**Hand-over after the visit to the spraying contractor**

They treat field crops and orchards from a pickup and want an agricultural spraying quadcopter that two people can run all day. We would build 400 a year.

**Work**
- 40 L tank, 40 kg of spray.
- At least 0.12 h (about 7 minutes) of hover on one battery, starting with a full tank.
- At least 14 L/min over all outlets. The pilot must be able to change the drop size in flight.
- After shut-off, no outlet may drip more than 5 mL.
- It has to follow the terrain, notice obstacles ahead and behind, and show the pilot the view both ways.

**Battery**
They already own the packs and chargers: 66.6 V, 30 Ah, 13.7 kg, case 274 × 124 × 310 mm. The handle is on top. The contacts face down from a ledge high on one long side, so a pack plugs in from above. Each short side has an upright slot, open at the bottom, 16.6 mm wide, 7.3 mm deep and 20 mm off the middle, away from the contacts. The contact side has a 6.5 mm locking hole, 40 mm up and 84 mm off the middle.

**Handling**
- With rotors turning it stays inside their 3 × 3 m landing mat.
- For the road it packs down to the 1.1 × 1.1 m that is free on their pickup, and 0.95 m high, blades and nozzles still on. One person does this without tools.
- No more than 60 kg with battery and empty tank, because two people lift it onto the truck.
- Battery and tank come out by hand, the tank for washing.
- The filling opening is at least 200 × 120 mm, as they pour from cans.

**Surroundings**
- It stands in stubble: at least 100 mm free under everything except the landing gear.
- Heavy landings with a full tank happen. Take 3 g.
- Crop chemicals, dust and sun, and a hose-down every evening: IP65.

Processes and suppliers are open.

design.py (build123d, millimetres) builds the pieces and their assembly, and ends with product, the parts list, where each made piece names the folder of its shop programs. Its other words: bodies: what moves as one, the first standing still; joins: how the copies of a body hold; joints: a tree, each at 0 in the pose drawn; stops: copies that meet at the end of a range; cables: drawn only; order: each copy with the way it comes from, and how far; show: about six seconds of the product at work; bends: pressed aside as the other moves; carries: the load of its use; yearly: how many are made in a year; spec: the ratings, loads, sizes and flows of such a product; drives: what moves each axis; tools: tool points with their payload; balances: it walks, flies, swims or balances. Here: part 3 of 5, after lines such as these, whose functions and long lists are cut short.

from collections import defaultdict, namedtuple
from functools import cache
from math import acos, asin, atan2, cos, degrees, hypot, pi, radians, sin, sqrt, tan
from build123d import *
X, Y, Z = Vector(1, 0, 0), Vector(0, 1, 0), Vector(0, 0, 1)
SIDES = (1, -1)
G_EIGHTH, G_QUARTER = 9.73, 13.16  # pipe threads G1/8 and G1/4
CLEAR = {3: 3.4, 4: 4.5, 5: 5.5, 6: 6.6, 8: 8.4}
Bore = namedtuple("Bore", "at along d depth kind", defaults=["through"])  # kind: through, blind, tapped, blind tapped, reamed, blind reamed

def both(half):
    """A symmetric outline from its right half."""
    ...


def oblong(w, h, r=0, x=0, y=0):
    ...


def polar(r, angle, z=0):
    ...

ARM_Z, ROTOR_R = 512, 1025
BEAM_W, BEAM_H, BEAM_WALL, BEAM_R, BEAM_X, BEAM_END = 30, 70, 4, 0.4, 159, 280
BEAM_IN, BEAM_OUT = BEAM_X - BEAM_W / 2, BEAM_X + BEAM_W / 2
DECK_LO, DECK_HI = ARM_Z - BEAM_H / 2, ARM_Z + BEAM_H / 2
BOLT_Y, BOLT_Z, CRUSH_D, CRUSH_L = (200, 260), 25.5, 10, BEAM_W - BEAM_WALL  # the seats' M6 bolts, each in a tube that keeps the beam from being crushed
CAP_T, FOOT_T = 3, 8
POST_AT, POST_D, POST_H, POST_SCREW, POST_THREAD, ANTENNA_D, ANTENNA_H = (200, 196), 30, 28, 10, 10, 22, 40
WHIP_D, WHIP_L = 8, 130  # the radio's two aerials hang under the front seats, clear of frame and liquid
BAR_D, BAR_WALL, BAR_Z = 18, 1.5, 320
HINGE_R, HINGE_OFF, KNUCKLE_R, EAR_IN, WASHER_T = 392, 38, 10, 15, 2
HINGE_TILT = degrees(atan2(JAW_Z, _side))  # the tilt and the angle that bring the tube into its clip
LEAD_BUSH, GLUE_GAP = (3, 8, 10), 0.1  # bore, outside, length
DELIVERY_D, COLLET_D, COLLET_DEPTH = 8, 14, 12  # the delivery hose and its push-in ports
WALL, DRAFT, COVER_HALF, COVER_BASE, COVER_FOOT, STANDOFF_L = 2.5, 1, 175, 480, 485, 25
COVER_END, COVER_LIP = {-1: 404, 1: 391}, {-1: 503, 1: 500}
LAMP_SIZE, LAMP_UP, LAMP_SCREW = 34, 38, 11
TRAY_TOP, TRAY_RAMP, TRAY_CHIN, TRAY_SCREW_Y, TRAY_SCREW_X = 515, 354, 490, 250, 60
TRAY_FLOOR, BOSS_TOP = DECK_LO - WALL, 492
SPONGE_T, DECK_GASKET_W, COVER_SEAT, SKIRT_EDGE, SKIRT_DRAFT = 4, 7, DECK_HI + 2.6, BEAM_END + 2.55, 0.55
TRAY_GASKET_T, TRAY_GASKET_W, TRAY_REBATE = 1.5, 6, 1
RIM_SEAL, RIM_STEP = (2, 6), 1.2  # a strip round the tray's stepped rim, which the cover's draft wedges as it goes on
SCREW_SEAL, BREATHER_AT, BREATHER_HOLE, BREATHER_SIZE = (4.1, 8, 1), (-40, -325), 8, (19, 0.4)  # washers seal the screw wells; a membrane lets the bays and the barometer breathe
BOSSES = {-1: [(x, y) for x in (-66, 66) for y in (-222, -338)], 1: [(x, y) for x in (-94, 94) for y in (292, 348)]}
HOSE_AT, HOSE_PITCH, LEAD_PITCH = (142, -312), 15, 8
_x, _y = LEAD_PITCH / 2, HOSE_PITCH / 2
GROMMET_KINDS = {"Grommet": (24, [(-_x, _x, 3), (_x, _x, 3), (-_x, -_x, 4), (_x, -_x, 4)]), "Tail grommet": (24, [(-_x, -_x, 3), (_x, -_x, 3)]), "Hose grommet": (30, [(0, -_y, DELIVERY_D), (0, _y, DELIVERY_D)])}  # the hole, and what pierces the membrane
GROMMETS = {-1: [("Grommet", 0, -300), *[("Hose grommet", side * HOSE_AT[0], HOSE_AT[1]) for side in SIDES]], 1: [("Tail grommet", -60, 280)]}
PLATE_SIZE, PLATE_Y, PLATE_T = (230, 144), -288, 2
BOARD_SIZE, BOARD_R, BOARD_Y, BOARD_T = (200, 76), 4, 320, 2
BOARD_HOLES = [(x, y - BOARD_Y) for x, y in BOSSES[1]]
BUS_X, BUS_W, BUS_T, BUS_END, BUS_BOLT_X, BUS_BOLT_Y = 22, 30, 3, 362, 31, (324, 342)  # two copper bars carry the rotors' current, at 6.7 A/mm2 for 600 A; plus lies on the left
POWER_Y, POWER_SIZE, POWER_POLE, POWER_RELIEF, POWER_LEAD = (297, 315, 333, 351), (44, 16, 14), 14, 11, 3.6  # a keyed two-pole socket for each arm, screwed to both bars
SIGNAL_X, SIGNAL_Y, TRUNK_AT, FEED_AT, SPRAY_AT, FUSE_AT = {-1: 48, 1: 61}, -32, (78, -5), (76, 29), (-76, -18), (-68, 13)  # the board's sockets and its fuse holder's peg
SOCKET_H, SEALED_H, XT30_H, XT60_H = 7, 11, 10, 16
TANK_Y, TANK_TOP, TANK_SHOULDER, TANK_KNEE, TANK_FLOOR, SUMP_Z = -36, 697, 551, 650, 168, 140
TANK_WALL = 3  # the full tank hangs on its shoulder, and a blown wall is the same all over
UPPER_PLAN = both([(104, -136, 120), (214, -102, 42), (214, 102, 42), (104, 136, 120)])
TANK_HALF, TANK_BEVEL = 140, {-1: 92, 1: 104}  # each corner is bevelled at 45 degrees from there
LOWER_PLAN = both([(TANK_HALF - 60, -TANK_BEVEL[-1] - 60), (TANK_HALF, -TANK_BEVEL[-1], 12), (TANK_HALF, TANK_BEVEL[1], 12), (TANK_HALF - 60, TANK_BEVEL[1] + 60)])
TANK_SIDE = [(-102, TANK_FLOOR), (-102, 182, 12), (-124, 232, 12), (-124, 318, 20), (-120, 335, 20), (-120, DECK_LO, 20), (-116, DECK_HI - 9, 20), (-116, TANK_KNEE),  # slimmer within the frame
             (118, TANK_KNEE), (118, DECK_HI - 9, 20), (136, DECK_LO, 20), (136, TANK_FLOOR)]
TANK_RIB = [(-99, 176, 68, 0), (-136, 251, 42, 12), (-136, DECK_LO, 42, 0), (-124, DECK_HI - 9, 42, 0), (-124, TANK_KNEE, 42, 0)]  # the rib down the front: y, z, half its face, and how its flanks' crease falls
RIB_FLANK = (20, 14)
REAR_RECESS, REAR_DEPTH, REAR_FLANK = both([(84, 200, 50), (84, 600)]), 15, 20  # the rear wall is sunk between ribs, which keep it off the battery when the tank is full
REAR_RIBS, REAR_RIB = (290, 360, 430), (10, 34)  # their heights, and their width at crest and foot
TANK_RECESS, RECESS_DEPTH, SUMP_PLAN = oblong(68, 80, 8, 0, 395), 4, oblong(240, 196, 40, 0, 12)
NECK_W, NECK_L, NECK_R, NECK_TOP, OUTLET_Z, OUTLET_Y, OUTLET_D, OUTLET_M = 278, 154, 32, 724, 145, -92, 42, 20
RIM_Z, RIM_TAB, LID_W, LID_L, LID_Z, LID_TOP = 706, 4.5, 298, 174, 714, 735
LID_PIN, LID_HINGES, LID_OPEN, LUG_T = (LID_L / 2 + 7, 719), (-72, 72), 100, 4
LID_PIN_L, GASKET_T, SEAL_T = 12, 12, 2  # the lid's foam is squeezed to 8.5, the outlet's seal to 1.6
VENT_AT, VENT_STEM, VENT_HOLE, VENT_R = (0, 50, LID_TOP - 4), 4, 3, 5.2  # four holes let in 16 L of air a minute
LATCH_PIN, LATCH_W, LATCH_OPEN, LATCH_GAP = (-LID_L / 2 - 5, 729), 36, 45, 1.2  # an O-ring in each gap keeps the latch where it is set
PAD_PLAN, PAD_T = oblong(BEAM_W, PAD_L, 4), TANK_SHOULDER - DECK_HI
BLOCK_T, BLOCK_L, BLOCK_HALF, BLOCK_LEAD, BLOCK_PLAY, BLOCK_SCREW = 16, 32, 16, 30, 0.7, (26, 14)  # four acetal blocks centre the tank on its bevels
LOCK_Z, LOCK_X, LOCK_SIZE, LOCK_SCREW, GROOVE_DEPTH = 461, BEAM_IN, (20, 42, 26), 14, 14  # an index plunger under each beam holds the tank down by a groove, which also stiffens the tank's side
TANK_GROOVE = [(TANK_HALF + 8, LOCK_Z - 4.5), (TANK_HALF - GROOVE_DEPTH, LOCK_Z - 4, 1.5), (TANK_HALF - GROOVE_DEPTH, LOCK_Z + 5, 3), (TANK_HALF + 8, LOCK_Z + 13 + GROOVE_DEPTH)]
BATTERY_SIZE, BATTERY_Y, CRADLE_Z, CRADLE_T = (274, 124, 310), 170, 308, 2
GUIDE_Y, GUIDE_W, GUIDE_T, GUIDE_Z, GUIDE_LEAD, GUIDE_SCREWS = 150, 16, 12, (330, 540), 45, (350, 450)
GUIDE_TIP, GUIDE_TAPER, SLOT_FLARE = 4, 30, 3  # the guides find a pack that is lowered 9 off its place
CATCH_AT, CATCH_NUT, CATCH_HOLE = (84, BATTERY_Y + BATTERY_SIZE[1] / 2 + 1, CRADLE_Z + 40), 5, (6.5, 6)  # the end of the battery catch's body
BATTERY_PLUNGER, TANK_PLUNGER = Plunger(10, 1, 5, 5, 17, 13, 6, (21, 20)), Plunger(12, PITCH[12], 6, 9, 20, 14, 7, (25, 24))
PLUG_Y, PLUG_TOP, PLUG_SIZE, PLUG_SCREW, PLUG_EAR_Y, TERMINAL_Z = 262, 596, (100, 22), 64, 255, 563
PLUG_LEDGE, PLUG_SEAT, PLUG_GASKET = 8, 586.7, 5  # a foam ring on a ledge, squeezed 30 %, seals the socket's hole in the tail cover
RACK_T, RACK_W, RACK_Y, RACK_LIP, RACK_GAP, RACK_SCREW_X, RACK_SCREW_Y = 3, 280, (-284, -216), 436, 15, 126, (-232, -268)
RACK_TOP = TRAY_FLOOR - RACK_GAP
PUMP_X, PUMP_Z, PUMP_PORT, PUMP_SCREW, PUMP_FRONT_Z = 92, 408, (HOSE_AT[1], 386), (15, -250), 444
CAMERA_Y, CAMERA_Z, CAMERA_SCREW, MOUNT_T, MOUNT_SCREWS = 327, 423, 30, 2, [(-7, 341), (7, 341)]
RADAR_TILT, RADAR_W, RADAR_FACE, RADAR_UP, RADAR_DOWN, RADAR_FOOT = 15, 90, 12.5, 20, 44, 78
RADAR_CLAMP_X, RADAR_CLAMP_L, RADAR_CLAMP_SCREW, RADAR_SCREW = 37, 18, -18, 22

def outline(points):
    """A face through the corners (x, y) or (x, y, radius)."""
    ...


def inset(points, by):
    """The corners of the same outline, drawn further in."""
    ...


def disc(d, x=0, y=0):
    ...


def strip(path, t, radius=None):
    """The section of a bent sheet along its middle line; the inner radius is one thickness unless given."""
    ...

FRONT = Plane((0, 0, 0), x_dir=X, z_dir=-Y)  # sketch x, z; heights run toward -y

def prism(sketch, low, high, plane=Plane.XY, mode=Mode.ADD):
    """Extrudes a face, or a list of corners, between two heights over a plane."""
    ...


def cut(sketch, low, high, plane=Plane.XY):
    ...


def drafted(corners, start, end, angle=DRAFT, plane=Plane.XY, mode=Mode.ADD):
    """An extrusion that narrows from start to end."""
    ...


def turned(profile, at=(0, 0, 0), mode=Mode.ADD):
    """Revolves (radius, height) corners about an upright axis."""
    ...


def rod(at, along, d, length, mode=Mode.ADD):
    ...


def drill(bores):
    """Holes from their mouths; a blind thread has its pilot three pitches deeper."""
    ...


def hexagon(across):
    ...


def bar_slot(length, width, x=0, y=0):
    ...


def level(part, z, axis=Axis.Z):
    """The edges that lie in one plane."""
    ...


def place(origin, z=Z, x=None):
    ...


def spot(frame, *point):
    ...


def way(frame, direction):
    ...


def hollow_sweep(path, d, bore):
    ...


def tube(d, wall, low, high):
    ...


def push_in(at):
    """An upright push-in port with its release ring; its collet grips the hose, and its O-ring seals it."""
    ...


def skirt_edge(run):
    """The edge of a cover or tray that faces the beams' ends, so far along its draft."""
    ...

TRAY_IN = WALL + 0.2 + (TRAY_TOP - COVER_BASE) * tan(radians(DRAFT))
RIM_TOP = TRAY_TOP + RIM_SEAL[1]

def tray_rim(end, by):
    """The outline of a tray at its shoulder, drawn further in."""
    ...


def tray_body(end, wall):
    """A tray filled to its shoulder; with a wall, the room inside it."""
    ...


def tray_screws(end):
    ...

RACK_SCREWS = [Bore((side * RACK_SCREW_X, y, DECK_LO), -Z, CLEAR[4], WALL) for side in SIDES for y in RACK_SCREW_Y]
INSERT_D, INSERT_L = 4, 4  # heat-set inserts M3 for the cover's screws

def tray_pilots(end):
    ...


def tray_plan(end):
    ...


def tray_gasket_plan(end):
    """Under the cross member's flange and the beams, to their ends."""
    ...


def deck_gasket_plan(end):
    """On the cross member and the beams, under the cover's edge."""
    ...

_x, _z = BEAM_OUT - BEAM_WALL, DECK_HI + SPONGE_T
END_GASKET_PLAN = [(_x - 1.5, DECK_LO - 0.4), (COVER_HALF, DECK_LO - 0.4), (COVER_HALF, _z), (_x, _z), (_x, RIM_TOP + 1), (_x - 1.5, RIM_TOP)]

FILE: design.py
@cache
def make_tray_gasket(end):
    with BuildPart() as part:
        prism(tray_gasket_plan(end), DECK_LO - TRAY_REBATE, DECK_LO - TRAY_REBATE + TRAY_GASKET_T)
    return part.part


@cache
def make_deck_gasket(end):
    with BuildPart() as part:
        prism(deck_gasket_plan(end), DECK_HI, DECK_HI + SPONGE_T)
    return part.part


@cache
def make_beam_end_gasket():
    with BuildPart() as part:
        prism(END_GASKET_PLAN, -SPONGE_T / 2, SPONGE_T / 2)
    return part.part


@cache
def make_rim_seal(end):
    with BuildPart() as part:
        drafted(tray_rim(end, RIM_STEP - RIM_SEAL[0]), TRAY_TOP, RIM_TOP)
        drafted(tray_rim(end, RIM_STEP), TRAY_TOP, RIM_TOP, mode=Mode.SUBTRACT)
        split(bisect_by=Plane((0, end * (BEAM_END + SPONGE_T), 0), z_dir=Y * end))
    return part.part


@cache
def make_breather():
    with BuildPart() as part:
        prism(disc(BREATHER_SIZE[0]), 0, BREATHER_SIZE[1])
    return part.part


@cache
def tray_moulding(end):
    holes = [(x, end * y, CLEAR[4]) for x, y in MOUNT_SCREWS] + [(x, y, GROMMET_KINDS[kind][0]) for kind, x, y in GROMMETS[end]] + [(*BREATHER_AT, BREATHER_HOLE)] * (end < 0)
    with BuildPart() as part:
        add(tray_body(end, 0))
        drafted(tray_rim(end, RIM_STEP), TRAY_TOP, RIM_TOP)
        add(tray_body(end, WALL), mode=Mode.SUBTRACT)
        cut([(0, DECK_LO), (end * SKIRT_EDGE, DECK_LO), (end * skirt_edge(RIM_TOP - DECK_LO), RIM_TOP), (0, RIM_TOP)], -200, 200, Plane.YZ)
        prism(tray_plan(end), TRAY_FLOOR, RIM_TOP, mode=Mode.INTERSECT)
        cut(tray_gasket_plan(end), DECK_LO - TRAY_REBATE, DECK_LO)
        for x, y in BOSSES[end]:
            turned([(0, DECK_LO), (3.4, DECK_LO), (3.1, BOSS_TOP), (1.2, BOSS_TOP), (1.05, DECK_LO + 1), (0, DECK_LO + 1)], (x, y, 0))
        wall_y = end * (COVER_END[end] - TRAY_IN - WALL)
        drafted(oblong(56, 3.6, 0, 0, wall_y), TRAY_CHIN + 1, TRAY_TOP, 0.6)  # pad for the panel's screws
        drill(tray_screws(end) + RACK_SCREWS * (end < 0) + [Bore((x, y, DECK_LO), -Z, d, WALL) for x, y, d in holes])
    return part.part


def tray(end):
    with BuildPart() as part:
        add(tray_moulding(end))
        drill(tray_pilots(end))
    return part.part


@cache
def make_nose_tray():
    return tray(-1)


@cache
def make_tail_tray():
    return tray(1)


# Units on the nose plate: middle, size, the spacing of their two screws, and their rows of keyed sockets
UNITS = {"Flight controller": ((0, -262), (72, 50, 22), 56, (4, 2)), "Satellite receiver": ((0, -334), (76, 40, 20), 56, (3, 2)),
         "Spray controller": ((-84, -268), (48, 70, 28), 32, (2, 4)), "Converter": ((84, -302), (48, 36, 16), 28, (2, 1)), "Radio receiver": ((84, -252), (48, 40, 14), 28, (3, 2))}
UNIT_BORES = [Bore((x + side * pitch / 2, y, BOSS_TOP), Z, CLEAR[3], PLATE_T) for (x, y), _, pitch, _ in UNITS.values() for side in SIDES]
SOCKET_PITCH = 14


@cache
def make_controller_plate():
    w, l = PLATE_SIZE[0] / 2, PLATE_SIZE[1] / 2
    with BuildPart() as part:
        prism(both([(80, PLATE_Y - l, 6), (w, PLATE_Y - 30, 6), (w, PLATE_Y + l, 6)]), BOSS_TOP, BOSS_TOP + PLATE_T)
        cut(bar_slot(60, 20, *GROMMETS[-1][0][1:]), BOSS_TOP, BOSS_TOP + PLATE_T)
        drill(UNIT_BORES + [Bore((x, y, BOSS_TOP), Z, CLEAR[3], PLATE_T) for x, y in BOSSES[-1]])
    return part.part


def unit_taps(name):
    return [Bore((side * UNITS[name][2] / 2, 0, 0), Z, 3, 6, "blind") for side in SIDES]


@cache
def make_unit(name):
    w, l, h = UNITS[name][1]
    with BuildPart() as part:
        prism(oblong(w, l, 4), 0, h)
        chamfer(level(part, h), 1.5)
        with Locations((0, 0, h + SOCKET_H / 2)), GridLocations(SOCKET_PITCH, SOCKET_PITCH, *UNITS[name][3]):
            Box(10, 8, SOCKET_H)
        drill(unit_taps(name))
    return part.part


BOARD_TOP = BOSS_TOP + BOARD_T
BUS_TOP = BOARD_TOP + BUS_T
BUS_BOLTS = [Bore((side * BUS_BOLT_X, y, BUS_TOP), -Z, CLEAR[4], BUS_T) for side in SIDES for y in BUS_BOLT_Y]
POWER_SCREWS = [Bore((side * POWER_POLE, y, BOARD_TOP), Z, CLEAR[5], BUS_T) for side in SIDES for y in POWER_Y]
TERMINALS = [Bore((side * BUS_X, PLUG_Y + PLUG_SIZE[1] / 2, TERMINAL_Z), -Y, 8, 12, "blind") for side in SIDES]
_y, _z = PLUG_Y + PLUG_SIZE[1] / 2 + BUS_T / 2, BOARD_TOP + BUS_T / 2
BUS_PATH = [(_y, TERMINAL_Z + 11), (_y, _z), (BUS_END, _z)]


@cache
def make_distribution_board():
    with BuildPart() as part:
        prism(oblong(*BOARD_SIZE, BOARD_R), 0, BOARD_T)
        holes = [(*FUSE_AT, 2.4)] + [(x, y, 3.2) for x, y in BOARD_HOLES] + [(b.at[0], b.at[1] - BOARD_Y, d) for bores, d in ((BUS_BOLTS, 4.3), (POWER_SCREWS, POWER_RELIEF)) for b in bores]
        drill([Bore((x, y, 0), Z, d, BOARD_T) for x, y, d in holes])
    return part.part


def bus_bar(side):
    with BuildPart() as part:
        prism(strip(BUS_PATH, BUS_T), side * BUS_X - BUS_W / 2, side * BUS_X + BUS_W / 2, Plane.YZ)
        drill([b for b in (*BUS_BOLTS, *POWER_SCREWS, *(Bore(t.at, Y, CLEAR[8], BUS_T) for t in TERMINALS)) if b.at[0] * side > 0])
    return part.part


@cache
def make_plus_bar():
    return bus_bar(1)


@cache
def make_minus_bar():
    return bus_bar(-1)


POWER_TAPS = [Bore((side * POWER_POLE, 0, 0), Z, 5, 8, "blind") for side in SIDES]


def power_pins(play):
    """Two 8 mm contacts in their shrouds; the plus shroud is square, so the plug goes in one way only."""
    return [outline(oblong(11 + play, 11 + play, 1, POWER_POLE)), disc(11 + play, -POWER_POLE)]


@cache
def make_power_socket():
    w, l, h = POWER_SIZE
    with BuildPart() as part:
        prism(oblong(w, l, 3), 0, h)
        for pin in power_pins(0.2):
            cut(pin, h - 5, h)
        drill(POWER_TAPS)
    return part.part


@cache
def make_power_plug():
    w, l, h = POWER_SIZE
    with BuildPart() as part:
        prism(oblong(w, l, 1), h, 2 * h)
        chamfer(level(part, 2 * h), 0.8)
        for pin in power_pins(0):
            prism(pin, h - 4.8, h)
    return part.part


# ---------------------------------------------------------------- tank and lid
def creased(part, edge):
    a, b = [f.normal_at(edge @ 0.5) for f in part.faces() if any(edge.is_same(e) for e in f.edges())]
    return a.get_angle(b) > 1


def rear_recess(wall):
    """What is sunk into the tank's rear wall; with a wall, into the room inside it."""
    y, (crest, foot) = TANK_SIDE[-1][0], REAR_RIB
    mouth = inset(REAR_RECESS, -wall * REAR_DEPTH / (REAR_FLANK + hypot(REAR_DEPTH, REAR_FLANK)))
    with BuildPart() as part:
        loft([FRONT.offset(wall - y) * outline(mouth), FRONT.offset(wall + REAR_DEPTH - y) * outline(inset(mouth, REAR_FLANK))], ruled=True)
        for z in REAR_RIBS:
            rib = [(y, z - crest / 2), (y, z + crest / 2), (y - 2 * REAR_DEPTH, z + foot - crest / 2), (y - 2 * REAR_DEPTH, z - foot + crest / 2)]
            cut(inset(rib, wall), -TANK_HALF, TANK_HALF, Plane.YZ)
        fillet([e for e in part.edges() if e.center().Y < y - wall - 1 and creased(part, e)], 4 + wall)
    return part.part


@cache
def tank_body(wall):
    """The tank's outside; with a wall, the room inside it."""
    blend = 8 - wall
    with BuildPart() as upper:
        knee, top = TANK_KNEE - 0.24 * wall, TANK_TOP - wall
        prism(inset(UPPER_PLAN, wall), TANK_SHOULDER + wall, knee)
        drafted(inset(UPPER_PLAN, wall), knee, top, 27)
        fillet(level(upper, top) + level(upper, knee) + level(upper, TANK_SHOULDER + wall), blend)
    with BuildPart() as lower:
        prism(inset(LOWER_PLAN, wall), TANK_FLOOR - 10, TANK_KNEE)
        prism(inset(TANK_SIDE, wall), -200, 200, Plane.YZ, Mode.INTERSECT)
        fillet([e for e in lower.edges() if e.center().Z < TANK_KNEE - 5 and creased(lower, e)], blend)
        add(rear_recess(wall), mode=Mode.SUBTRACT)
        for side in SIDES:
            cut([(side * p[0], *p[1:]) for p in inset(TANK_GROOVE, -wall)], -200, 200, FRONT)
        fillet([e for e in lower.edges() if abs(e.center().Z - LOCK_Z) < 20 and creased(lower, e)], 3 - 0.4 * wall)
    with BuildPart() as rib:
        line = inset([row[:2] for row in TANK_RIB] + [(0, TANK_KNEE), (0, TANK_RIB[0][1])], wall)
        sections = []
        for (y, z, _), (*_, half, fall) in zip(line, TANK_RIB):
            plane, half = Plane((0, y, z), x_dir=X, z_dir=(0, fall, RIB_FLANK[1])), half - 0.3 * wall
            sections.append(plane * outline(both([(half, 0, 16 - wall), (half + 1.5 * RIB_FLANK[0], 1.5 * hypot(RIB_FLANK[1], fall))])))
        loft(sections, ruled=True)
        fillet([e for e in rib.edges() if sections[1].distance_to(e @ 0.5) < 1e-3 and e.center().Y < line[1][0] + RIB_FLANK[1]], 12 - wall)
        face = -TANK_RIB[1][0] - wall
        drafted(inset(TANK_RECESS, -1 - 0.41 * wall), face + 1, face - RECESS_DEPTH, 45, FRONT, Mode.SUBTRACT)
    with BuildPart() as sump:
        drafted(inset(SUMP_PLAN, 1.22 * wall), TANK_FLOOR + 12, SUMP_Z + wall, 35)
        fillet(level(sump, SUMP_Z + wall), blend)
        r = OUTLET_D / 2 - wall
        revolve(Pos(0, 0, OUTLET_Z) * outline([(0, OUTLET_Y + wall), (r, OUTLET_Y + wall, 5 - wall), (r, 0, 60), (5 - 1.06 * wall, 75), (0, 75)]), Axis((0, 0, OUTLET_Z), Y))
        fillet(sump.edges(Select.NEW), 1 + wall)
    with BuildPart() as part:
        add([upper.part, lower.part, rib.part, sump.part])
        prism(inset(oblong(NECK_W, NECK_L, NECK_R), wall), TANK_KNEE, NECK_TOP + 10)
        fillet([e for face in part.faces().filter_by(Plane.XY) if face.center().Z > DECK_HI for wire in face.inner_wires() for e in wire.edges()], 3 + wall)
        if wall:  # the wall rounds over the sump's edge
            fillet([e for face in part.faces().filter_by(Plane.XY) if face.center().Z < DECK_LO for wire in face.inner_wires() for e in wire.edges()], wall)
    return part.part


BOSS_D, BOSS_FLANGE, BOSS_IN, SEAL_FITTED = 25, 3, 9, 1.6  # a boss is spin-welded into the sump, so that valve and strainer unscrew from outside
OUTLET_BORE = Bore((0, OUTLET_Y, OUTLET_Z), Y, BOSS_D, TANK_WALL)


@cache
def make_tank():
    with BuildPart() as part:
        add(tank_body(0))
        add(tank_body(TANK_WALL), mode=Mode.SUBTRACT)
        split(bisect_by=Plane.XY.offset(NECK_TOP), keep=Keep.BOTTOM)
        drill([OUTLET_BORE])
    return part.part


def lug(profile, x, thick=LUG_T):
    """A hinge lug across x, with draft on both cheeks."""
    low = min(p[1] for p in profile)
    with BuildPart() as part:
        prism(profile, x - thick, x + thick, Plane.YZ)
        drafted(oblong(thick, 400, 0, x), low, low + 30, 0.6, mode=Mode.INTERSECT)
    return part.part


RIM_PINS = [Bore((x - LUG_T / 2, *LID_PIN), X, 2.9, LUG_T) for x in LID_HINGES]  # the lid's hinges
LID_PINS = [Bore((x - 1.5 * LUG_T - 0.3, *LID_PIN), X, 3.3, 3 * LUG_T + 0.6) for x in LID_HINGES]
LATCH_BORES = [Bore((side * (LATCH_W / 2 + LATCH_GAP + LUG_T), *LATCH_PIN), X * -side, 2.9, LUG_T) for side in SIDES]
CATCH_Y = LATCH_PIN[0] - 2


@cache
def rim_moulding():
    y, z = LID_PIN
    stop = polar(7 - 0.05, 180 - LID_OPEN) + polar(10, 90 - LID_OPEN)  # where the open lid's skirt lands
    neck = oblong(NECK_W, NECK_L, NECK_R)
    with BuildPart() as part:
        drafted(inset(neck, -3), RIM_Z, NECK_TOP)
        prism(inset(neck, -9), RIM_Z, RIM_Z + WALL)
        drafted(oblong(LATCH_W, 16, 2, 0, CATCH_Y + 8), RIM_Z, RIM_Z + RIM_TAB)
        for x in LID_HINGES:
            drafted(oblong(20, 31, 3, x, y - 0.5), RIM_Z, RIM_Z + RIM_TAB)
            add(lug([(y - 4.6, RIM_Z), (y + stop.X + 0.4, RIM_Z), (y + stop.X, z + stop.Y), (y - 4.3, z + 5.5, 4)], x))
        drafted(inset(neck, -0.05), RIM_Z, NECK_TOP, -0.5, mode=Mode.SUBTRACT)
    return part.part


@cache
def make_tank_rim():
    with BuildPart() as part:
        add(rim_moulding())
        drill(RIM_PINS)
    return part.part


LID_PLAN = oblong(LID_W, LID_L, 42)
GASKET_PLAN, GASKET_OPENING = inset(LID_PLAN, 6), inset(LID_PLAN, 15)


@cache
def lid_skin():
    with BuildPart() as part:
        drafted(LID_PLAN, LID_Z, LID_TOP)
        chamfer(level(part, LID_TOP), 3)
        drafted(inset(LID_PLAN, 20), LID_TOP, LID_TOP - 4, 45, mode=Mode.SUBTRACT)
        y, z = LID_PIN
        for x in LID_HINGES:
            for side in SIDES:
                add(lug([(y - 8.5, LID_Z), (y + 4.6, LID_Z), (y + 4.4, z + 4.5, 4), (y - 8.5, z + 6)], x + side * (LUG_T + 0.3)))
        y, z = LATCH_PIN
        for side in SIDES:
            add(lug([(y + 6.5, LID_Z), (y - 4.8, LID_Z), (y - 4.4, z + 4.5, 4), (y + 6.5, z + 4)], side * (LATCH_W / 2 + LATCH_GAP + LUG_T / 2)))
    return part.part


@cache
def lid_moulding():
    with BuildPart() as room:
        drafted(inset(LID_PLAN, WALL), LID_Z, LID_TOP - WALL)
        chamfer(level(room, LID_TOP - WALL), 1.6)
        drafted(inset(LID_PLAN, 19), LID_TOP - WALL, LID_TOP - 4 - WALL, 45, mode=Mode.SUBTRACT)
    with BuildPart() as part:
        add(lid_skin())
        add(room.part, mode=Mode.SUBTRACT)
        drill([Bore(VENT_AT, -Z, VENT_STEM, WALL), *[Bore(Vector(VENT_AT) + polar(VENT_R, 90 * k), -Z, VENT_HOLE, WALL) for k in range(4)]])
    return part.part


@cache
def make_tank_lid():
    with BuildPart() as part:
        add(lid_moulding())
        drill(LID_PINS + LATCH_BORES)
    return part.part


@cache
def make_lid_gasket():
    with BuildPart() as part:
        prism(GASKET_PLAN, LID_TOP - WALL - GASKET_T, LID_TOP - WALL)
        cut(GASKET_OPENING, LID_Z, LID_TOP)
    return part.part


@cache
def make_vent_valve():
    """Its umbrella lies under the lid: air gets in, and spray doesn't get out."""
    r = VENT_STEM / 2
    with BuildPart() as part:
        turned([(0, -WALL - 2), (r + 2, -WALL - 1.8), (9, -WALL - 0.5), (9, -WALL), (r, -WALL), (r, 0), (r + 0.6, 0), (r - 0.8, 2.5), (0, 2.5)])
    return part.part


_y, _z = LATCH_PIN
LATCH_CAM = [(_y + p.X, _z + p.Y) for p in (polar(_z - RIM_Z + 0.1 + 1.05 * k, 7.5 * k - 90) for k in range(5))]  # draws the lid down on its gasket
LATCH_SECTION = [(_y + 2.8, _z + 4.6), (_y - 5.3, _z + 4.6, 3), (_y - 5.3, RIM_Z + 1), (_y - 10, RIM_Z - 2, 0.5), (_y - 9, RIM_Z - 4.3, 0.5), (LATCH_CAM[-1][0], RIM_Z - 4, 1),
                 *LATCH_CAM[::-1], (CATCH_Y - 0.3, RIM_Z - 0.1), (CATCH_Y - 0.3, _z - 8), (_y + 3.6, _z - 3, 3)]  # the first corner is the heel that stops on the lid
LATCH_FACE = both([(LATCH_W / 2 - 8, RIM_Z - 5), (LATCH_W / 2, RIM_Z + 5), (LATCH_W / 2, LID_TOP)])
LATCH_EYE = Bore((-LATCH_W / 2, *LATCH_PIN), X, 3.3, LATCH_W)


@cache
def make_lid_latch():
    with BuildPart() as part:
        prism(LATCH_SECTION, -LATCH_W / 2, LATCH_W / 2, Plane.YZ)
        prism(LATCH_FACE, 0, LID_L, FRONT, Mode.INTERSECT)
        drill([LATCH_EYE])
    return part.part


@cache
def make_tank_pad():
    with BuildPart() as part:
        prism(PAD_PLAN, 0, PAD_T)
    return part.part


BLOCK_SECTION = [(0, 2), (2, 2), (BLOCK_T, BLOCK_T), (BLOCK_T, BLOCK_L), (0, BLOCK_L)]
BLOCK_BORES = [Bore((BLOCK_T, BLOCK_SCREW[0], side * BLOCK_SCREW[1]), -X, CLEAR[4], BLOCK_T) for side in SIDES]


def block_frame(side, end):
    """On a beam's inner face, where the line of the tank's bevel meets it: x inward, y away from the tank's middle."""
    y = TANK_Y + end * (TANK_BEVEL[end] - (BEAM_IN - TANK_HALF) + BLOCK_PLAY)
    return place((side * BEAM_IN, y, ARM_Z), Z * (-side * end), X * -side)


@cache
def make_tank_guide():
    lead = tan(radians(BLOCK_LEAD))
    with BuildPart() as part:
        prism(BLOCK_SECTION, -BEAM_H, BEAM_H)
        for side in SIDES:
            split(bisect_by=Plane((0, 0, side * BLOCK_HALF), z_dir=(lead, -lead, side)), keep=Keep.BOTTOM)
        drill(BLOCK_BORES)
    return part.part


LOCK_BORES = [Bore((LOCK_X + LOCK_SIZE[0] / 2 + 1.5, TANK_Y + side * LOCK_SCREW, DECK_LO - LOCK_SIZE[2]), Z, CLEAR[4], LOCK_SIZE[2]) for side in SIDES]
LOCK_TAP = Bore((LOCK_X + LOCK_SIZE[0], TANK_Y, LOCK_Z), -X, TANK_PLUNGER.d, LOCK_SIZE[0], "tapped")


@cache
def make_catch_block():
    with BuildPart() as part:
        prism(oblong(*LOCK_SIZE[:2], 0, LOCK_X + LOCK_SIZE[0] / 2, TANK_Y), DECK_LO - LOCK_SIZE[2], DECK_LO)
        drill([*LOCK_BORES, LOCK_TAP])
    return part.part


ELBOW_OUT, ELBOW_REACH, BARB_L, BAND_W, BAND_AT = 26, 14, 16, 6, 2
SUCTION_HOSE, PUMP_HOSE = (12, 16), (9, 12)  # bore and outside, for 16 and 8 L a minute
FLOW_D = PUMP_HOSE[0] - 2


def barb(at, along, hose):
    """A hose tail, with a ridge that the hose is stretched over."""
    r = hose[0] / 2
    ridged = outline([(0, 0), (r + 0.1, 0), (r + 0.1, BARB_L - 6), (r + 0.5, BARB_L - 6), (r - 0.3, BARB_L), (0, BARB_L)])
    revolve(Plane(at, z_dir=along) * (Plane.XZ * ridged), Axis(at, along))


@cache
def make_hose_clip(outside):
    """A spring band with two ears, which are pinched to free it."""
    r = outside / 2 - 0.15
    with BuildPart() as part:
        prism(disc(2 * r + 1.4), BAND_AT, BAND_AT + BAND_W)
        for side in SIDES:
            prism(Rot(0, 0, side * 25) * outline(oblong(5, 0.7, 0, r + 2.6)), BAND_AT, BAND_AT + BAND_W)
        cut(disc(2 * r), BAND_AT, BAND_AT + BAND_W)
    return part.part


# The outlet's pieces have z = 0 on the sump's outer face, z outward and y up.
VALVE_SEAT, VALVE_END, VALVE_BORE, VALVE_SOCKET, STRAINER_M = BOSS_FLANGE + SEAL_FITTED, 17, 11, 16, 14


@cache
def make_outlet_boss():
    with BuildPart() as part:
        turned([(OUTLET_M / 2, -BOSS_IN), (BOSS_D / 2 - 1, -BOSS_IN), (BOSS_D / 2, -TANK_WALL - 1), (BOSS_D / 2, 0), (16, 0), (16, BOSS_FLANGE), (OUTLET_M / 2, BOSS_FLANGE)])
    return part.part


@cache
def make_outlet_valve():
    """The body of a quick coupling. Its poppet shuts when the thumb latch frees the elbow, so the tank lifts out without spilling."""
    with BuildPart() as part:
        turned([(0, -BOSS_IN), (OUTLET_M / 2, -BOSS_IN), (OUTLET_M / 2, VALVE_SEAT), (16, VALVE_SEAT), (16, VALVE_SEAT + 2), (11.5, VALVE_SEAT + 2), (11.5, VALVE_END, 1), (0, VALVE_END)])
        prism(hexagon(24), VALVE_SEAT + 2, VALVE_END - 4)
        prism(oblong(10, 6, 1, 0, -12), VALVE_END - 3.5, VALVE_END - 0.5)  # thumb latch
        drill([Bore((0, 0, VALVE_END), -Z, VALVE_BORE, VALVE_END + BOSS_IN), Bore((0, 0, VALVE_END), -Z, VALVE_SOCKET, 12, "blind"), Bore((0, 0, -BOSS_IN), Z, STRAINER_M, 8, "blind")])
    return part.part


@cache
def make_outlet_elbow():
    with BuildPart() as part:
        turned([(0, VALVE_END - 12), (VALVE_SOCKET / 2, VALVE_END - 12), (VALVE_SOCKET / 2, VALVE_END), (9, VALVE_END), (9, ELBOW_OUT + 10, 4), (0, ELBOW_OUT + 10)])
        rod((0, 0, ELBOW_OUT), Y, SUCTION_HOSE[1], ELBOW_REACH)
        barb((0, ELBOW_REACH, ELBOW_OUT), Y, SUCTION_HOSE)
        drill([Bore((0, 0, 0), Z, VALVE_BORE, ELBOW_OUT + 6, "blind"), Bore((0, ELBOW_REACH + BARB_L, ELBOW_OUT), -Y, SUCTION_HOSE[0] - 2, ELBOW_REACH + BARB_L, "blind")])
    return part.part


@cache
def make_strainer():  # it passes through the boss
    with BuildPart() as part:
        turned([(VALVE_BORE / 2, 7), (STRAINER_M / 2, 7), (STRAINER_M / 2, 0), (9, 0), (9, -50, 1), (0, -50), (0, -48), (7.5, -48), (7.5, -2), (VALVE_BORE / 2, -2)])
        with Locations((0, 0, -25)), PolarLocations(8, 12):
            Box(4, 1, 40, mode=Mode.SUBTRACT)
    return part.part


TEE_HALF, TEE_BACK = 24, 12
_y, _z = TANK_Y + OUTLET_Y - ELBOW_OUT, OUTLET_Z + ELBOW_REACH
SUCTION = [(_y, _z), (_y, _z + 28), (-222, 330), (-252, PUMP_PORT[1]), (PUMP_PORT[0] + TEE_BACK, PUMP_PORT[1])]


@cache
def make_suction_hose():
    with BuildPart() as part:
        with BuildLine(Plane.YZ) as path:
            FilletPolyline(*SUCTION, radius=50)
        hollow_sweep(path.wire(), *SUCTION_HOSE[::-1])
    return part.part


@cache
def make_suction_tee():
    with BuildPart() as part:
        prism(oblong(2 * TEE_HALF, 2 * TEE_BACK, 4), -9, 9)
        barb((0, TEE_BACK, 0), Y, SUCTION_HOSE)
        for side in SIDES:
            barb((side * TEE_HALF, 0, 0), X * side, PUMP_HOSE)
        drill([Bore((-TEE_HALF - BARB_L, 0, 0), X, FLOW_D, 2 * (TEE_HALF + BARB_L)), Bore((0, TEE_BACK + BARB_L, 0), -Y, SUCTION_HOSE[0] - 2, TEE_BACK + BARB_L + 5, "blind")])
    return part.part


PUMP_HEAD, PUMP_CASE, PUMP_FACE, PORT_BOSS, PORT_THREAD, NIPPLE_HEX, BRANCH_TOP = 22, 25, 26, 18, 8, 5, 18
BRANCHES = [(HOSE_AT[0] - PUMP_X - PUMP_FACE, side * HOSE_PITCH / 2, BRANCH_TOP) for side in SIDES]
NIPPLE_X = PUMP_X - PUMP_FACE - NIPPLE_HEX


@cache
def make_hose_nipple():
    with BuildPart() as part:
        prism(disc(G_QUARTER), -PORT_THREAD, 0)
        prism(hexagon(17), 0, NIPPLE_HEX)
        barb((0, 0, NIPPLE_HEX), Z, PUMP_HOSE)
        cut(disc(FLOW_D), -PORT_THREAD, NIPPLE_HEX + BARB_L)
    return part.part


@cache
def make_pump_outlet():
    """Its thread goes into the pump, along -x; two push-in ports point up."""
    x = BRANCHES[0][0]
    with BuildPart() as part:
        rod((-PORT_THREAD, 0, 0), X, G_QUARTER, PORT_THREAD)
        prism(hexagon(17), 0, NIPPLE_HEX, Plane.YZ)
        rod((0, 0, 0), X, 15, x)
        prism(bar_slot(COLLET_D + 2, HOSE_PITCH + COLLET_D + 2, x), -8, BRANCH_TOP - COLLET_DEPTH + 1)
        for port in BRANCHES:
            push_in(port)
        drill([Bore((-PORT_THREAD, 0, 0), X, FLOW_D, PORT_THREAD + x + 2, "blind")])
        rod((x, -HOSE_PITCH / 2 - 3, 0), Y, 6, HOSE_PITCH + 6, Mode.SUBTRACT)
    return part.part


@cache
def make_pump_hose():
    with BuildPart() as part:
        tube(PUMP_HOSE[1], (PUMP_HOSE[1] - PUMP_HOSE[0]) / 2, TEE_HALF, NIPPLE_X)
    return part.part


# ---------------------------------------------------------------- battery bay
_x, _z = BEAM_IN - CRADLE_T / 2, CRADLE_Z - CRADLE_T / 2
_front, _rear = BATTERY_Y - BATTERY_SIZE[1] / 2 - 0.5 - CRADLE_T / 2, CATCH_AT[1] + CATCH_NUT + CRADLE_T / 2
CRADLE_PATHS = [(-_x, DECK_HI - 2), (-_x, _z), (_x, _z), (_x, DECK_HI - 2)], [(_front, CRADLE_Z + 24), (_front, _z), (_rear, _z), (_rear, CATCH_AT[2] + 14)]
CRADLE_BOLTS = [Bore((side * (BEAM_IN - CRADLE_T), BOLT_Y[0], ARM_Z + z), X * side, CLEAR[6], CRADLE_T) for side in SIDES for z in (-BOLT_Z, BOLT_Z)]
CRADLE_BORES = [Bore((side * BEAM_IN, GUIDE_Y, z), X * -side, CLEAR[4], CRADLE_T) for side in SIDES for z in GUIDE_SCREWS]

@cache
def make_battery_cradle():
    sides, lips = CRADLE_PATHS
    half = BATTERY_SIZE[1] / 2 - 5
    with BuildPart() as part:
        prism(strip(sides, CRADLE_T), -BATTERY_Y - half, half - BATTERY_Y, FRONT)
        prism(strip(lips, CRADLE_T), -120, 120, Plane.YZ)
        for side in SIDES:
            cut(oblong(96, 76, 10, side * 60, BATTERY_Y), CRADLE_Z - 5, CRADLE_Z + 1)
        cut(oblong(42, 130, 10, BATTERY_Y + 18, 400), -BEAM_X, BEAM_X, Plane.YZ)
        drill([*CRADLE_BOLTS, *CRADLE_BORES, Bore(Vector(CATCH_AT) + Y * CATCH_NUT, Y, 10.4, CRADLE_T)])
    return part.part


GUIDE_BORES = [Bore((GUIDE_T / 2, 0, z), -X, 4, GUIDE_T, "tapped") for z in GUIDE_SCREWS]
_z = GUIDE_Z[1] + GUIDE_T / 2
GUIDE_FACE = both([(GUIDE_W / 2, GUIDE_Z[0]), (GUIDE_W / 2, _z - GUIDE_TAPER), (GUIDE_TIP / 2, _z)])


@cache
def make_battery_guide():
    rise = GUIDE_T / 2 * tan(radians(GUIDE_LEAD))
    with BuildPart() as part:
        prism([(-GUIDE_T / 2, GUIDE_Z[0]), (GUIDE_T / 2, GUIDE_Z[0]), (GUIDE_T / 2, GUIDE_Z[1] + rise), (-GUIDE_T / 2, GUIDE_Z[1] - rise)], -GUIDE_W / 2, GUIDE_W / 2, FRONT)
        prism(GUIDE_FACE, -GUIDE_T, GUIDE_T, Plane.YZ, Mode.INTERSECT)
        drill(GUIDE_BORES)
    return part.part


BLADES, BLADE_T, BLADE_W, BLADE_H = range(-44, 45, 8), 2, 16, 12  # six blades a pole, each with a tapered tip
CONTACT_WAY = both([(2.8, -1), (1.9, 2), (1.9, 4), (BLADE_T / 2, 6), (BLADE_T / 2, 8.5), (1.9, 10.5), (1.9, BLADE_H + 2)])  # a lead-in, then sprung contacts that float 0.9 each way


@cache
def make_battery():
    w, l, h = BATTERY_SIZE
    top = CRADLE_Z + h
    with BuildPart() as part:
        prism(oblong(w, l, 14, 0, BATTERY_Y), CRADLE_Z, top)
        chamfer(level(part, top) + level(part, CRADLE_Z), 4)
        prism(both([(76, BATTERY_Y), (76, PLUG_Y + 1, 12), (48, PLUG_Y + 29, 12)]), PLUG_TOP, top)
        prism(both([(108, top), (104, top + 16, 8)]), -BATTERY_Y - 10, -BATTERY_Y + 10, FRONT)  # handle
        cut(both([(70, top - 10, 4), (70, top + 9, 4)]), -BATTERY_Y - 28, -BATTERY_Y + 28, FRONT)
        for side in SIDES:
            cut(oblong(2 * GUIDE_T + 0.6, GUIDE_W + 0.6, 0, side * (BEAM_IN - CRADLE_T), GUIDE_Y), CRADLE_Z, top - 40)
            drafted(inset(oblong(2 * GUIDE_T + 0.6, GUIDE_W + 0.6, 0, side * (BEAM_IN - CRADLE_T), GUIDE_Y), -SLOT_FLARE), CRADLE_Z, CRADLE_Z + 14, 14, mode=Mode.SUBTRACT)
        with Locations((0, BATTERY_Y + l / 2, 405)), GridLocations(24, 1, 9, 1):  # cooling ribs
            Box(10, 5, 130, mode=Mode.SUBTRACT)
        for x in BLADES:
            cut([(x + u, PLUG_TOP + v) for u, v in CONTACT_WAY], -PLUG_Y - BLADE_W / 2 - 1.5, BLADE_W / 2 + 1.5 - PLUG_Y, FRONT)
        drill([Bore(CATCH_AT, -Y, *CATCH_HOLE, "blind")])
    return part.part


@cache
def make_plunger_body(size):
    with BuildPart() as body:
        Cylinder(size.d / 2, size.thread, align=(Align.CENTER, Align.CENTER, Align.MAX))
        chamfer(body.edges().group_by(Axis.Z)[0], 0.6 * size.pitch)
        prism(hexagon(size.across), 0, size.hexagon)
        Cylinder(size.pin / 2 + 0.03, 4 * size.thread, mode=Mode.SUBTRACT)
    return body.part


@cache
def make_plunger_pin(size):
    low, r, high = size.hexagon + 0.3, size.knob[0] / 2, size.knob[1]  # the knob's underside, radius and height
    with BuildPart() as plunger:
        prism(disc(size.pin), -size.thread - size.travel, low + 1)
        chamfer(plunger.edges().group_by(Axis.Z)[0], 0.08 * size.pin)
        with BuildSketch(Plane.XZ):
            with BuildLine():
                neck = Spline((0.62 * r, low), (0.94 * r, low + 0.55 * high), tangents=((-0.1, 1), (1, 0.9)))
                rim = ThreePointArc(neck @ 1, (r, low + 0.65 * high), (0.93 * r, low + 0.76 * high))
                crown = Spline(rim @ 1, (0, low + high), tangents=((-0.6, 0.5), (-1, 0)))
                Polyline(crown @ 1, (0, low), neck @ 0)
            make_face()
        revolve(axis=Axis.Z)
    return plunger.part


@cache
def make_catch_nut():
    with BuildPart() as part:
        prism(hexagon(16), 0, CATCH_NUT)
        cut(disc(10), 0, CATCH_NUT)
    return part.part


PLUG_BORES = [Bore((side * PLUG_SCREW, PLUG_EAR_Y, DECK_HI + 5), -Z, CLEAR[4], 5) for side in SIDES]
PLUG_PLAN = oblong(*PLUG_SIZE, 4, 0, PLUG_Y)
PLUG_GASKET_PLAN = inset(PLUG_PLAN, -PLUG_LEDGE)


@cache
def make_battery_socket():
    blade = both([(BLADE_T / 2, -2), (BLADE_T / 2, BLADE_H - 3), (0.3, BLADE_H)])
    with BuildPart() as part:
        prism(PLUG_PLAN, DECK_HI, PLUG_TOP - 1.5)
        prism(oblong(2 * PLUG_SCREW + 14, 18, 4, 0, PLUG_EAR_Y), DECK_HI, DECK_HI + 5)
        prism(PLUG_GASKET_PLAN, PLUG_SEAT - 3, PLUG_SEAT)
        for x in BLADES:
            prism([(x + u, PLUG_TOP + v) for u, v in blade], -PLUG_Y - BLADE_W / 2, BLADE_W / 2 - PLUG_Y, FRONT)
        drill(PLUG_BORES + TERMINALS)
    return part.part


@cache
def make_socket_gasket():
    with BuildPart() as part:
        prism(PLUG_GASKET_PLAN, PLUG_SEAT, PLUG_SEAT + PLUG_GASKET)
        cut(PLUG_PLAN, PLUG_SEAT, PLUG_SEAT + PLUG_GASKET)
    return part.part


# ---------------------------------------------------------------- pumps, cameras, radars
_y, _z = (RACK_Y[0] + RACK_T / 2, RACK_Y[1] - RACK_T / 2), RACK_TOP - RACK_T / 2
RACK_PATH = [(_y[0], RACK_LIP), (_y[0], _z), (_y[1], _z), (_y[1], RACK_LIP)]
RACK_HOLES = [Bore((*b.at[:2], RACK_TOP), -Z, CLEAR[4], RACK_T) for b in RACK_SCREWS]
RACK_BORES = [Bore((side * PUMP_X + k * PUMP_SCREW[0], PUMP_SCREW[1], RACK_TOP), -Z, CLEAR[4], RACK_T) for side in SIDES for k in SIDES]
RACK_FRONT = [Bore((side * PUMP_X, RACK_Y[0], PUMP_FRONT_Z), Y, CLEAR[4], RACK_T) for side in SIDES]


@cache
def make_pump_bracket():
    with BuildPart() as part:
        prism(strip(RACK_PATH, RACK_T), -RACK_W / 2, RACK_W / 2, Plane.YZ)
        cut(oblong(100, 30, 8, 0, sum(RACK_Y) / 2), RACK_LIP, RACK_TOP)
        drill(RACK_HOLES + RACK_BORES + RACK_FRONT)
    return part.part


PUMP_TAPS = [Bore((k * PUMP_SCREW[0], PUMP_SCREW[1], RACK_TOP - RACK_T), -Z, 4, 9, "blind") for k in SIDES] + [Bore((0, RACK_Y[0] + RACK_T, PUMP_FRONT_Z), Y, 4, 9, "blind")]
PUMP_PORTS, PUMP_BACK = [Bore((side * PUMP_FACE, *PUMP_PORT), X * -side, G_QUARTER, PORT_THREAD + 2.5, "blind") for side in SIDES], -222


@cache
def make_pump():
    y, z = PUMP_PORT
    with BuildPart() as part:
        rod((0, PUMP_BACK, PUMP_Z), -Y, 52, 72)
        prism([(RACK_Y[0] + RACK_T, PUMP_Z), (-238, PUMP_Z), (-238, RACK_TOP - RACK_T), (RACK_Y[0] + RACK_T, RACK_TOP - RACK_T, RACK_T + 0.5)], -21, 21, Plane.YZ)
        prism(oblong(2 * PUMP_CASE, 34, 5, 0, PUMP_Z - 6), 286, 304, FRONT)  # eccentric case
        prism(oblong(2 * PUMP_HEAD, 46, 4, 0, y), z - 15, z + 12)  # valve head
        prism(oblong(34, 36, 4, 0, y), z + 12, z + 30)
        rod((-PUMP_FACE, y, z), X, PORT_BOSS, 2 * PUMP_FACE)
        drill([*PUMP_TAPS, *PUMP_PORTS, Bore((-PUMP_FACE, y, z), X, FLOW_D, 2 * PUMP_FACE), Bore((0, PUMP_BACK, PUMP_Z), -Y, 8.06, 60, "blind")])
    return part.part


@cache
def make_pump_rotor():
    with BuildPart() as part:
        rod((0, PUMP_BACK - 59.9, PUMP_Z), Y, 8, 61)
        rod((0, PUMP_BACK + 0.1, PUMP_Z), Y, 46, 10)
    return part.part


_y, _z = CAMERA_Y - MOUNT_T / 2, TRAY_FLOOR - MOUNT_T / 2
MOUNT_PATH = [(_y + 24, _z), (_y, _z), (_y, CAMERA_Z - 9)]
MOUNT_BORES = [Bore((x, y, TRAY_FLOOR - MOUNT_T), Z, CLEAR[4], MOUNT_T) for x, y in MOUNT_SCREWS]
MOUNT_CAMERA = [Bore((side * CAMERA_SCREW, CAMERA_Y - MOUNT_T, CAMERA_Z), Y, CLEAR[3], MOUNT_T) for side in SIDES]


@cache
def make_camera_bracket():
    with BuildPart() as part:
        prism(strip(MOUNT_PATH, MOUNT_T), -14, 14, Plane.YZ)
        prism(bar_slot(84, 18, 0, CAMERA_Z), -CAMERA_Y, MOUNT_T - CAMERA_Y, FRONT)
        drill(MOUNT_BORES + MOUNT_CAMERA)
    return part.part


CAMERA_TAPS = [Bore((side * CAMERA_SCREW, 0, 0), Z, 3, 6, "blind") for side in SIDES]
EYES = [(-33, 0, 18), (0, -3, 18), (33, 0, 18)]


@cache
def make_camera():
    with BuildPart() as part:
        prism(bar_slot(100, 44), 0, 44)
        fillet(level(part, 44) + level(part, 0), 7)
        for x, y, d in EYES:
            prism(disc(d + 6, x, y), 40, 47)
            cut(disc(d, x, y), 45, 47)
        drill(CAMERA_TAPS)
    return part.part


@cache
def make_camera_glass():
    with BuildPart() as part:
        turned([(0, 45), (EYES[0][2] / 2, 45), (EYES[0][2] / 2, 47.5, 1.5), (0, 49)])
    return part.part


# The radar's pieces have x along the crossbar, y out of the radar's face and z up along it.
_y = RADAR_FACE + MOUNT_T / 2
RADAR_BACK = Vector(0, -cos(radians(RADAR_TILT)), sin(radians(RADAR_TILT)))
RADAR_UPRIGHT = RADAR_BACK.cross(X)
RADAR_PATH = [(_y, RADAR_UP), (_y, -RADAR_DOWN), (_y + RADAR_FOOT * RADAR_BACK.Y, RADAR_FOOT * RADAR_BACK.Z - RADAR_DOWN)]
RADAR_CLAMPS = [Bore((side * RADAR_CLAMP_X, RADAR_FACE + MOUNT_T, RADAR_CLAMP_SCREW), -Y, CLEAR[3], MOUNT_T) for side in SIDES]
RADAR_Z = -12
RADAR_BORES = [Bore((side * RADAR_SCREW, RADAR_FACE, RADAR_Z - 6), Y, CLEAR[3], MOUNT_T) for side in SIDES]
GROUND_AT = Vector(0, _y, -RADAR_DOWN) + RADAR_BACK * 52
GROUND_BORES = [Bore(GROUND_AT + X * (side * 28) + RADAR_UPRIGHT * (MOUNT_T / 2), -RADAR_UPRIGHT, CLEAR[3], MOUNT_T) for side in SIDES]  # the terrain radar hangs under the foot and looks down
RADAR_SPARES = [Bore((side * x, RADAR_FACE, z), Y, CLEAR[3], MOUNT_T) for side in SIDES for x, z in ((34, 14), (RADAR_CLAMP_X, -2), (34, -34))]


@cache
def make_radar_bracket():
    with BuildPart() as part:
        prism(strip(RADAR_PATH, MOUNT_T), -RADAR_W / 2, RADAR_W / 2, Plane.YZ)
        cut(oblong(44, 34, 5), -2, 2, Plane(GROUND_AT, x_dir=X, z_dir=RADAR_UPRIGHT))
        drill(RADAR_CLAMPS + RADAR_BORES + RADAR_SPARES + GROUND_BORES)
    return part.part


@cache
def radar_clamp_section():
    return (disc(2 * RADAR_FACE) + outline([(-6.5, 0), (-6.5, -23, 1), (RADAR_FACE, -23, 1), (RADAR_FACE, 0)]) - disc(BAR_D + 0.05)).face()


RADAR_SLIT = (0, 4)
RADAR_CLAMP_BORES = [Bore((0, RADAR_FACE, RADAR_CLAMP_SCREW), -Y, CLEAR[3], RADAR_FACE - RADAR_SLIT[1]), Bore((0, -6.5, RADAR_CLAMP_SCREW), Y, 3, 6.5, "tapped")]


@cache
def make_radar_clamp():
    with BuildPart() as part:
        prism(radar_clamp_section(), -RADAR_CLAMP_L / 2, RADAR_CLAMP_L / 2, Plane.YZ)
        cut(oblong(40, RADAR_SLIT[1], 0, 0, RADAR_SLIT[1] / 2), -30, 0)
        drill(RADAR_CLAMP_BORES)
    return part.part


RADAR_TAPS = [Bore((side * RADAR_SCREW, 6, 0), Z, 3, 6, "blind") for side in SIDES]
GROUND_TAPS = [Bore((side * 28, 0, 0), Z, 3, 6, "blind") for side in SIDES]


@cache
def make_obstacle_radar():
    with BuildPart() as part:
        prism(oblong(66, 68, 3), 0, 18)
        chamfer(level(part, 18), 1.5)
        rod((-33, 18, 9), -X, 10, 14)  # plug
        drill(RADAR_TAPS)
    return part.part


@cache
def make_terrain_radar():
    with BuildPart() as part:
        prism(oblong(66, 44, 4), 0, 13)
        drill(GROUND_TAPS)
    return part.part


@cache
def make_antenna():
    with BuildPart() as part:
        turned([(0, -8), (5, -8), (5, 0), (ANTENNA_D / 2, 0), (ANTENNA_D / 2, ANTENNA_H, 2), (0, ANTENNA_H)])
    return part.part


@cache
def make_radio_antenna():
    r = WHIP_D / 2
    with BuildPart() as part:
        turned([(0, -FOOT_T), (r, -FOOT_T), (r, 0), (r + 2, 0), (r + 2, 14), (r, 20), (r - 0.5, WHIP_L, 3), (0, WHIP_L)])
    return part.part


LAMP_TAPS = [Bore((side * LAMP_SCREW, 0, 0), Z, 3, 7, "blind") for side in SIDES]


@cache
def make_tail_lamp():
    with BuildPart() as part:
        drafted(oblong(LAMP_SIZE, LAMP_SIZE, 7), 0, 9, 10)
        drill(LAMP_TAPS)
    return part.part


# ---------------------------------------------------------------- standard parts
SCREW_HEADS = {"button": {3: (5.7, 1.65, 2), 4: (7.6, 2.2, 2.5), 5: (9.5, 2.75, 3), 6: (10.5, 3.3, 4), 8: (14, 4.4, 5)}, "cap": {3: (5.5, 3, 2.5), 4: (7, 4, 3), 5: (8.5, 5, 4), 6: (10, 6, 5), 8: (13, 8, 6)}}
LOCKNUTS = {4: (7, 3.2, 5), 5: (8, 4.7, 6.2), 8: (13, 6.8, 9.2)}


@cache
def make_screw(kind, d, length):
    with BuildPart() as part:
        if kind == "tapping":
            turned([(0, -length), (0.3, -length), (d / 2, 2.3 - length), (d / 2, 0), (2.75, 0), (2.75, 1.4), (1.8, 2.4), (0, 2.4)])
        elif kind == "set":
            turned([(0, -length), (d / 2 - 0.6, -length), (d / 2, 0.6 - length), (d / 2, 0), (0, 0)])
            cut(hexagon(d / 2), -3, 0)
        else:
            head, high, key = SCREW_HEADS[kind][d]
            crown = [(head / 2, 0.15 * high), (0.4 * head, 0.65 * high), (0.22 * head + 0.3, high)] if kind == "button" else [(head / 2, 0.9 * high), (head / 2 - 0.1 * high, high)]
            turned([(0, -length), (0.38 * d, -length), (d / 2, 0.12 * d - length), (d / 2, 0), (head / 2, 0), *crown, (0, high)])
            cut(hexagon(key), 0.4 * high, high)
    return part.part


@cache
def make_locknut(d):
    across, body, high = LOCKNUTS[d]
    with BuildPart() as part:
        prism(hexagon(across), 0, body)
        turned([(0, body), (0.47 * across, body), (0.4 * across, high), (0, high)])
        cut(disc(d), 0, high)
    return part.part


@cache
def make_ring(bore, outside, high):
    """A washer, shim, spacer or bearing ring."""
    with BuildPart() as part:
        tube(outside, (outside - bore) / 2, 0, high)
    return part.part


@cache
def make_o_ring(bore, cord):
    with BuildPart() as part:
        Torus((bore + cord) / 2, cord / 2)
    return part.part


@cache
def make_grooved_pin():
    """As driven: its ridges have sunk into the wall of the hole."""
    with BuildPart() as part:
        turned([(0, -LID_PIN_L), (1.15, -LID_PIN_L), (1.5, 0.9 - LID_PIN_L), (1.5, 0), (2.6, 0), (2, 1.8, 1.5), (0, 1.8)])
        with Locations((0, 0, -LID_PIN_L / 2)), PolarLocations(1.5, 3):
            Box(0.6, 0.6, LID_PIN_L, rotation=(0, 0, 45), mode=Mode.SUBTRACT)
    return part.part


@cache
def make_insert():
    with BuildPart() as part:
        tube(INSERT_D, (INSERT_D - 3) / 2, -INSERT_L, 0)
    return part.part


@cache
def make_standoff():
    with BuildPart() as part:
        prism(hexagon(7), 0, STANDOFF_L)
        prism(disc(4), -5, 0)
        cut(disc(4), STANDOFF_L - 8, STANDOFF_L)
    return part.part


@cache
def make_bush(bore, outside, length):
    # a rubber sleeve that keeps a lead or hose off a metal edge
    with BuildPart() as part:
        tube(outside - GLUE_GAP, (outside - GLUE_GAP - bore) / 2, 0, length)
    return part.part


@cache
def make_grommet(kind):
    """Its membrane closes round what passes through it."""
    hole, ways = GROMMET_KINDS[kind]
    r = hole / 2
    with BuildPart() as part:
        turned([(0, -2), (r + 2.5, -2, 0.6), (r + 2.5, 0), (r, 0), (r, WALL), (r + 1, WALL), (r + 1, WALL + 1), (r - 0.5, WALL + 3), (r - 3, WALL + 3), (r - 3, 0), (0, 0)])
        drill([Bore((x, y, 0), -Z, d, 2) for x, y, d in ways])
    return part.part


# ---------------------------------------------------------------- where each copy stands, and how it gets there
at, bodies, standard = defaultdict(list), defaultdict(list), {}
order, joins, joints, stops, drives, bends = [], [], [], [], [], []
HERE, BEAMS, BAYS = Location(), {1: "Left beam-1", -1: "Right beam-1"}, {-1: "Nose", 1: "Tail"}
SCREW_NAMES = {"button": ("Button screw", "ISO7380"), "cap": ("Cap screw", "ISO4762"), "set": ("Set screw", "ISO4026"), "tapping": ("Tapping screw", "TAPPING")}


def put(name, where=HERE, body="frame"):
    at[name].append(where)
    bodies[body].append(f"{name}-{len(at[name])}")
    return bodies[body][-1]


def fit(steps, copies, side=Z, travel=40, **how):
    """A step of the order: the copies come from that side."""
    steps.append({"put": [copies] if isinstance(copies, str) else copies, "from": side, "travel": travel, **how})
    return copies


def mount(steps, name, inner, side, travel, **how):
    """Builds a group aside, and fits it."""
    steps.append({"group": name, "steps": inner})
    fit(steps, "@" + name, side, travel, **how)


def screws(steps, kind, d, length, frame, bores, body="frame", lift=0, travel=0):
    """A screw in each bore, its head at the bore's mouth or lifted off it."""
    size = f"{'' if kind == 'tapping' else 'M'}{d}x{length}"
    name, batches = f"{SCREW_NAMES[kind][0]} {size}", defaultdict(list)
    standard[name] = {"bought": f"{SCREW_NAMES[kind][1]} {size}", "finish": "stainless steel"}
    for b in bores:
        batches[tuple(-b.along)].append(put(name, frame * place(Vector(b.at) - b.along * lift, -b.along), body))
    for side, batch in batches.items():
        fit(steps, batch, way(frame, Vector(side)), travel or length + 2)
    return sum(batches.values(), [])


def locknuts(steps, d, frame, bores, grip, body="frame"):
    name = f"Locknut M{d}"
    standard[name] = {"bought": f"ISO10511 M{d}", "finish": "stainless steel"}
    for b in bores:
        fit(steps, put(name, frame * place(Vector(b.at) + b.along * grip, b.along), body), way(frame, b.along), 12)


def bolts(steps, d, length, frame, bores, grip, body="frame", kind="button"):
    screws(steps, kind, d, length, frame, bores, body)
    locknuts(steps, d, frame, bores, grip, body)


def joint(name, kind, on, moves, frame, origin, axis, **how):
    joints.append({"name": name, "type": kind, "on": on, "moves": moves, "at": spot(frame, origin), "axis": way(frame, axis), **how})


def corner_name(side, end):
    return f"{'front' if end < 0 else 'rear'} {'left' if side > 0 else 'right'}"


def corner_frame(side, end, z):
    """Turns a piece of the rear left corner, which may lie either way up, to another corner."""
    return place((0, 0, z), Z * (side * end), X * side)


def arm_frame(side, end, r=ROTOR_R):
    out = Vector(side, end, 0).normalized()
    return place(out * r + Z * ARM_Z, Z, out)


def hinge_frame(side, end):
    out = Vector(side, end, 0).normalized()
    toward = Vector(side, -end, 0).normalized() * cos(radians(HINGE_TILT)) - Z * (end * sin(radians(HINGE_TILT)))
    return place(out * HINGE_R + Z * ARM_Z, out, toward)


def plumb(frame, bores):
    return [b for b in bores if abs(way(frame, b.along).Z) > 0.99]


def upright(points, side, end, z, along):
    return [Bore((side * x, end * y, z), along, 0, 0) for x, y in points]


def seat_bolts(y, sides=SIDES):
    return [Bore((side * BEAM_IN, y, ARM_Z + z), X * side, 0, 0) for side in sides for z in (-BOLT_Z, BOLT_Z)]


def crush_tubes(side):
    return [put("Crush tube", place(b.at, b.along)) for end in SIDES for y in BOLT_Y for b in seat_bolts(end * y, [side])]


def plunger(steps, names, size, frame, body):
    """An index plunger with the end of its thread on the frame's origin; its pin draws back along z."""
    joint(body, "slide", "frame", body, frame, (0, 0, 0), Z, range=[0, size.travel])
    return fit(steps, [put(name, frame * Pos(0, 0, size.thread), on) for name, on in zip(names, ("frame", body))], way(frame, Z), size.thread + size.travel + 4)


def build_tank_seat(side):
    for end in SIDES:
        fit(order, put("Tank guide", block_frame(side, end)), X * -side, 20)
        screws(order, "button", 4, 20, block_frame(side, end), BLOCK_BORES)
    frame, steps, name = Pos(0, TANK_Y, 0) * Rot(0, 0, 90 - 90 * side) * Pos(0, -TANK_Y, 0), [], f"{'left' if side > 0 else 'right'} tank catch"
    fit(steps, put("Catch block", frame))
    plunger(steps, ("Tank catch body", "Tank catch pin"), TANK_PLUNGER, frame * place((LOCK_X, TANK_Y, LOCK_Z), X, Y), name)
    mount(order, name, steps, -Z, 30)
    screws(order, "button", 4, 30, frame, LOCK_BORES)
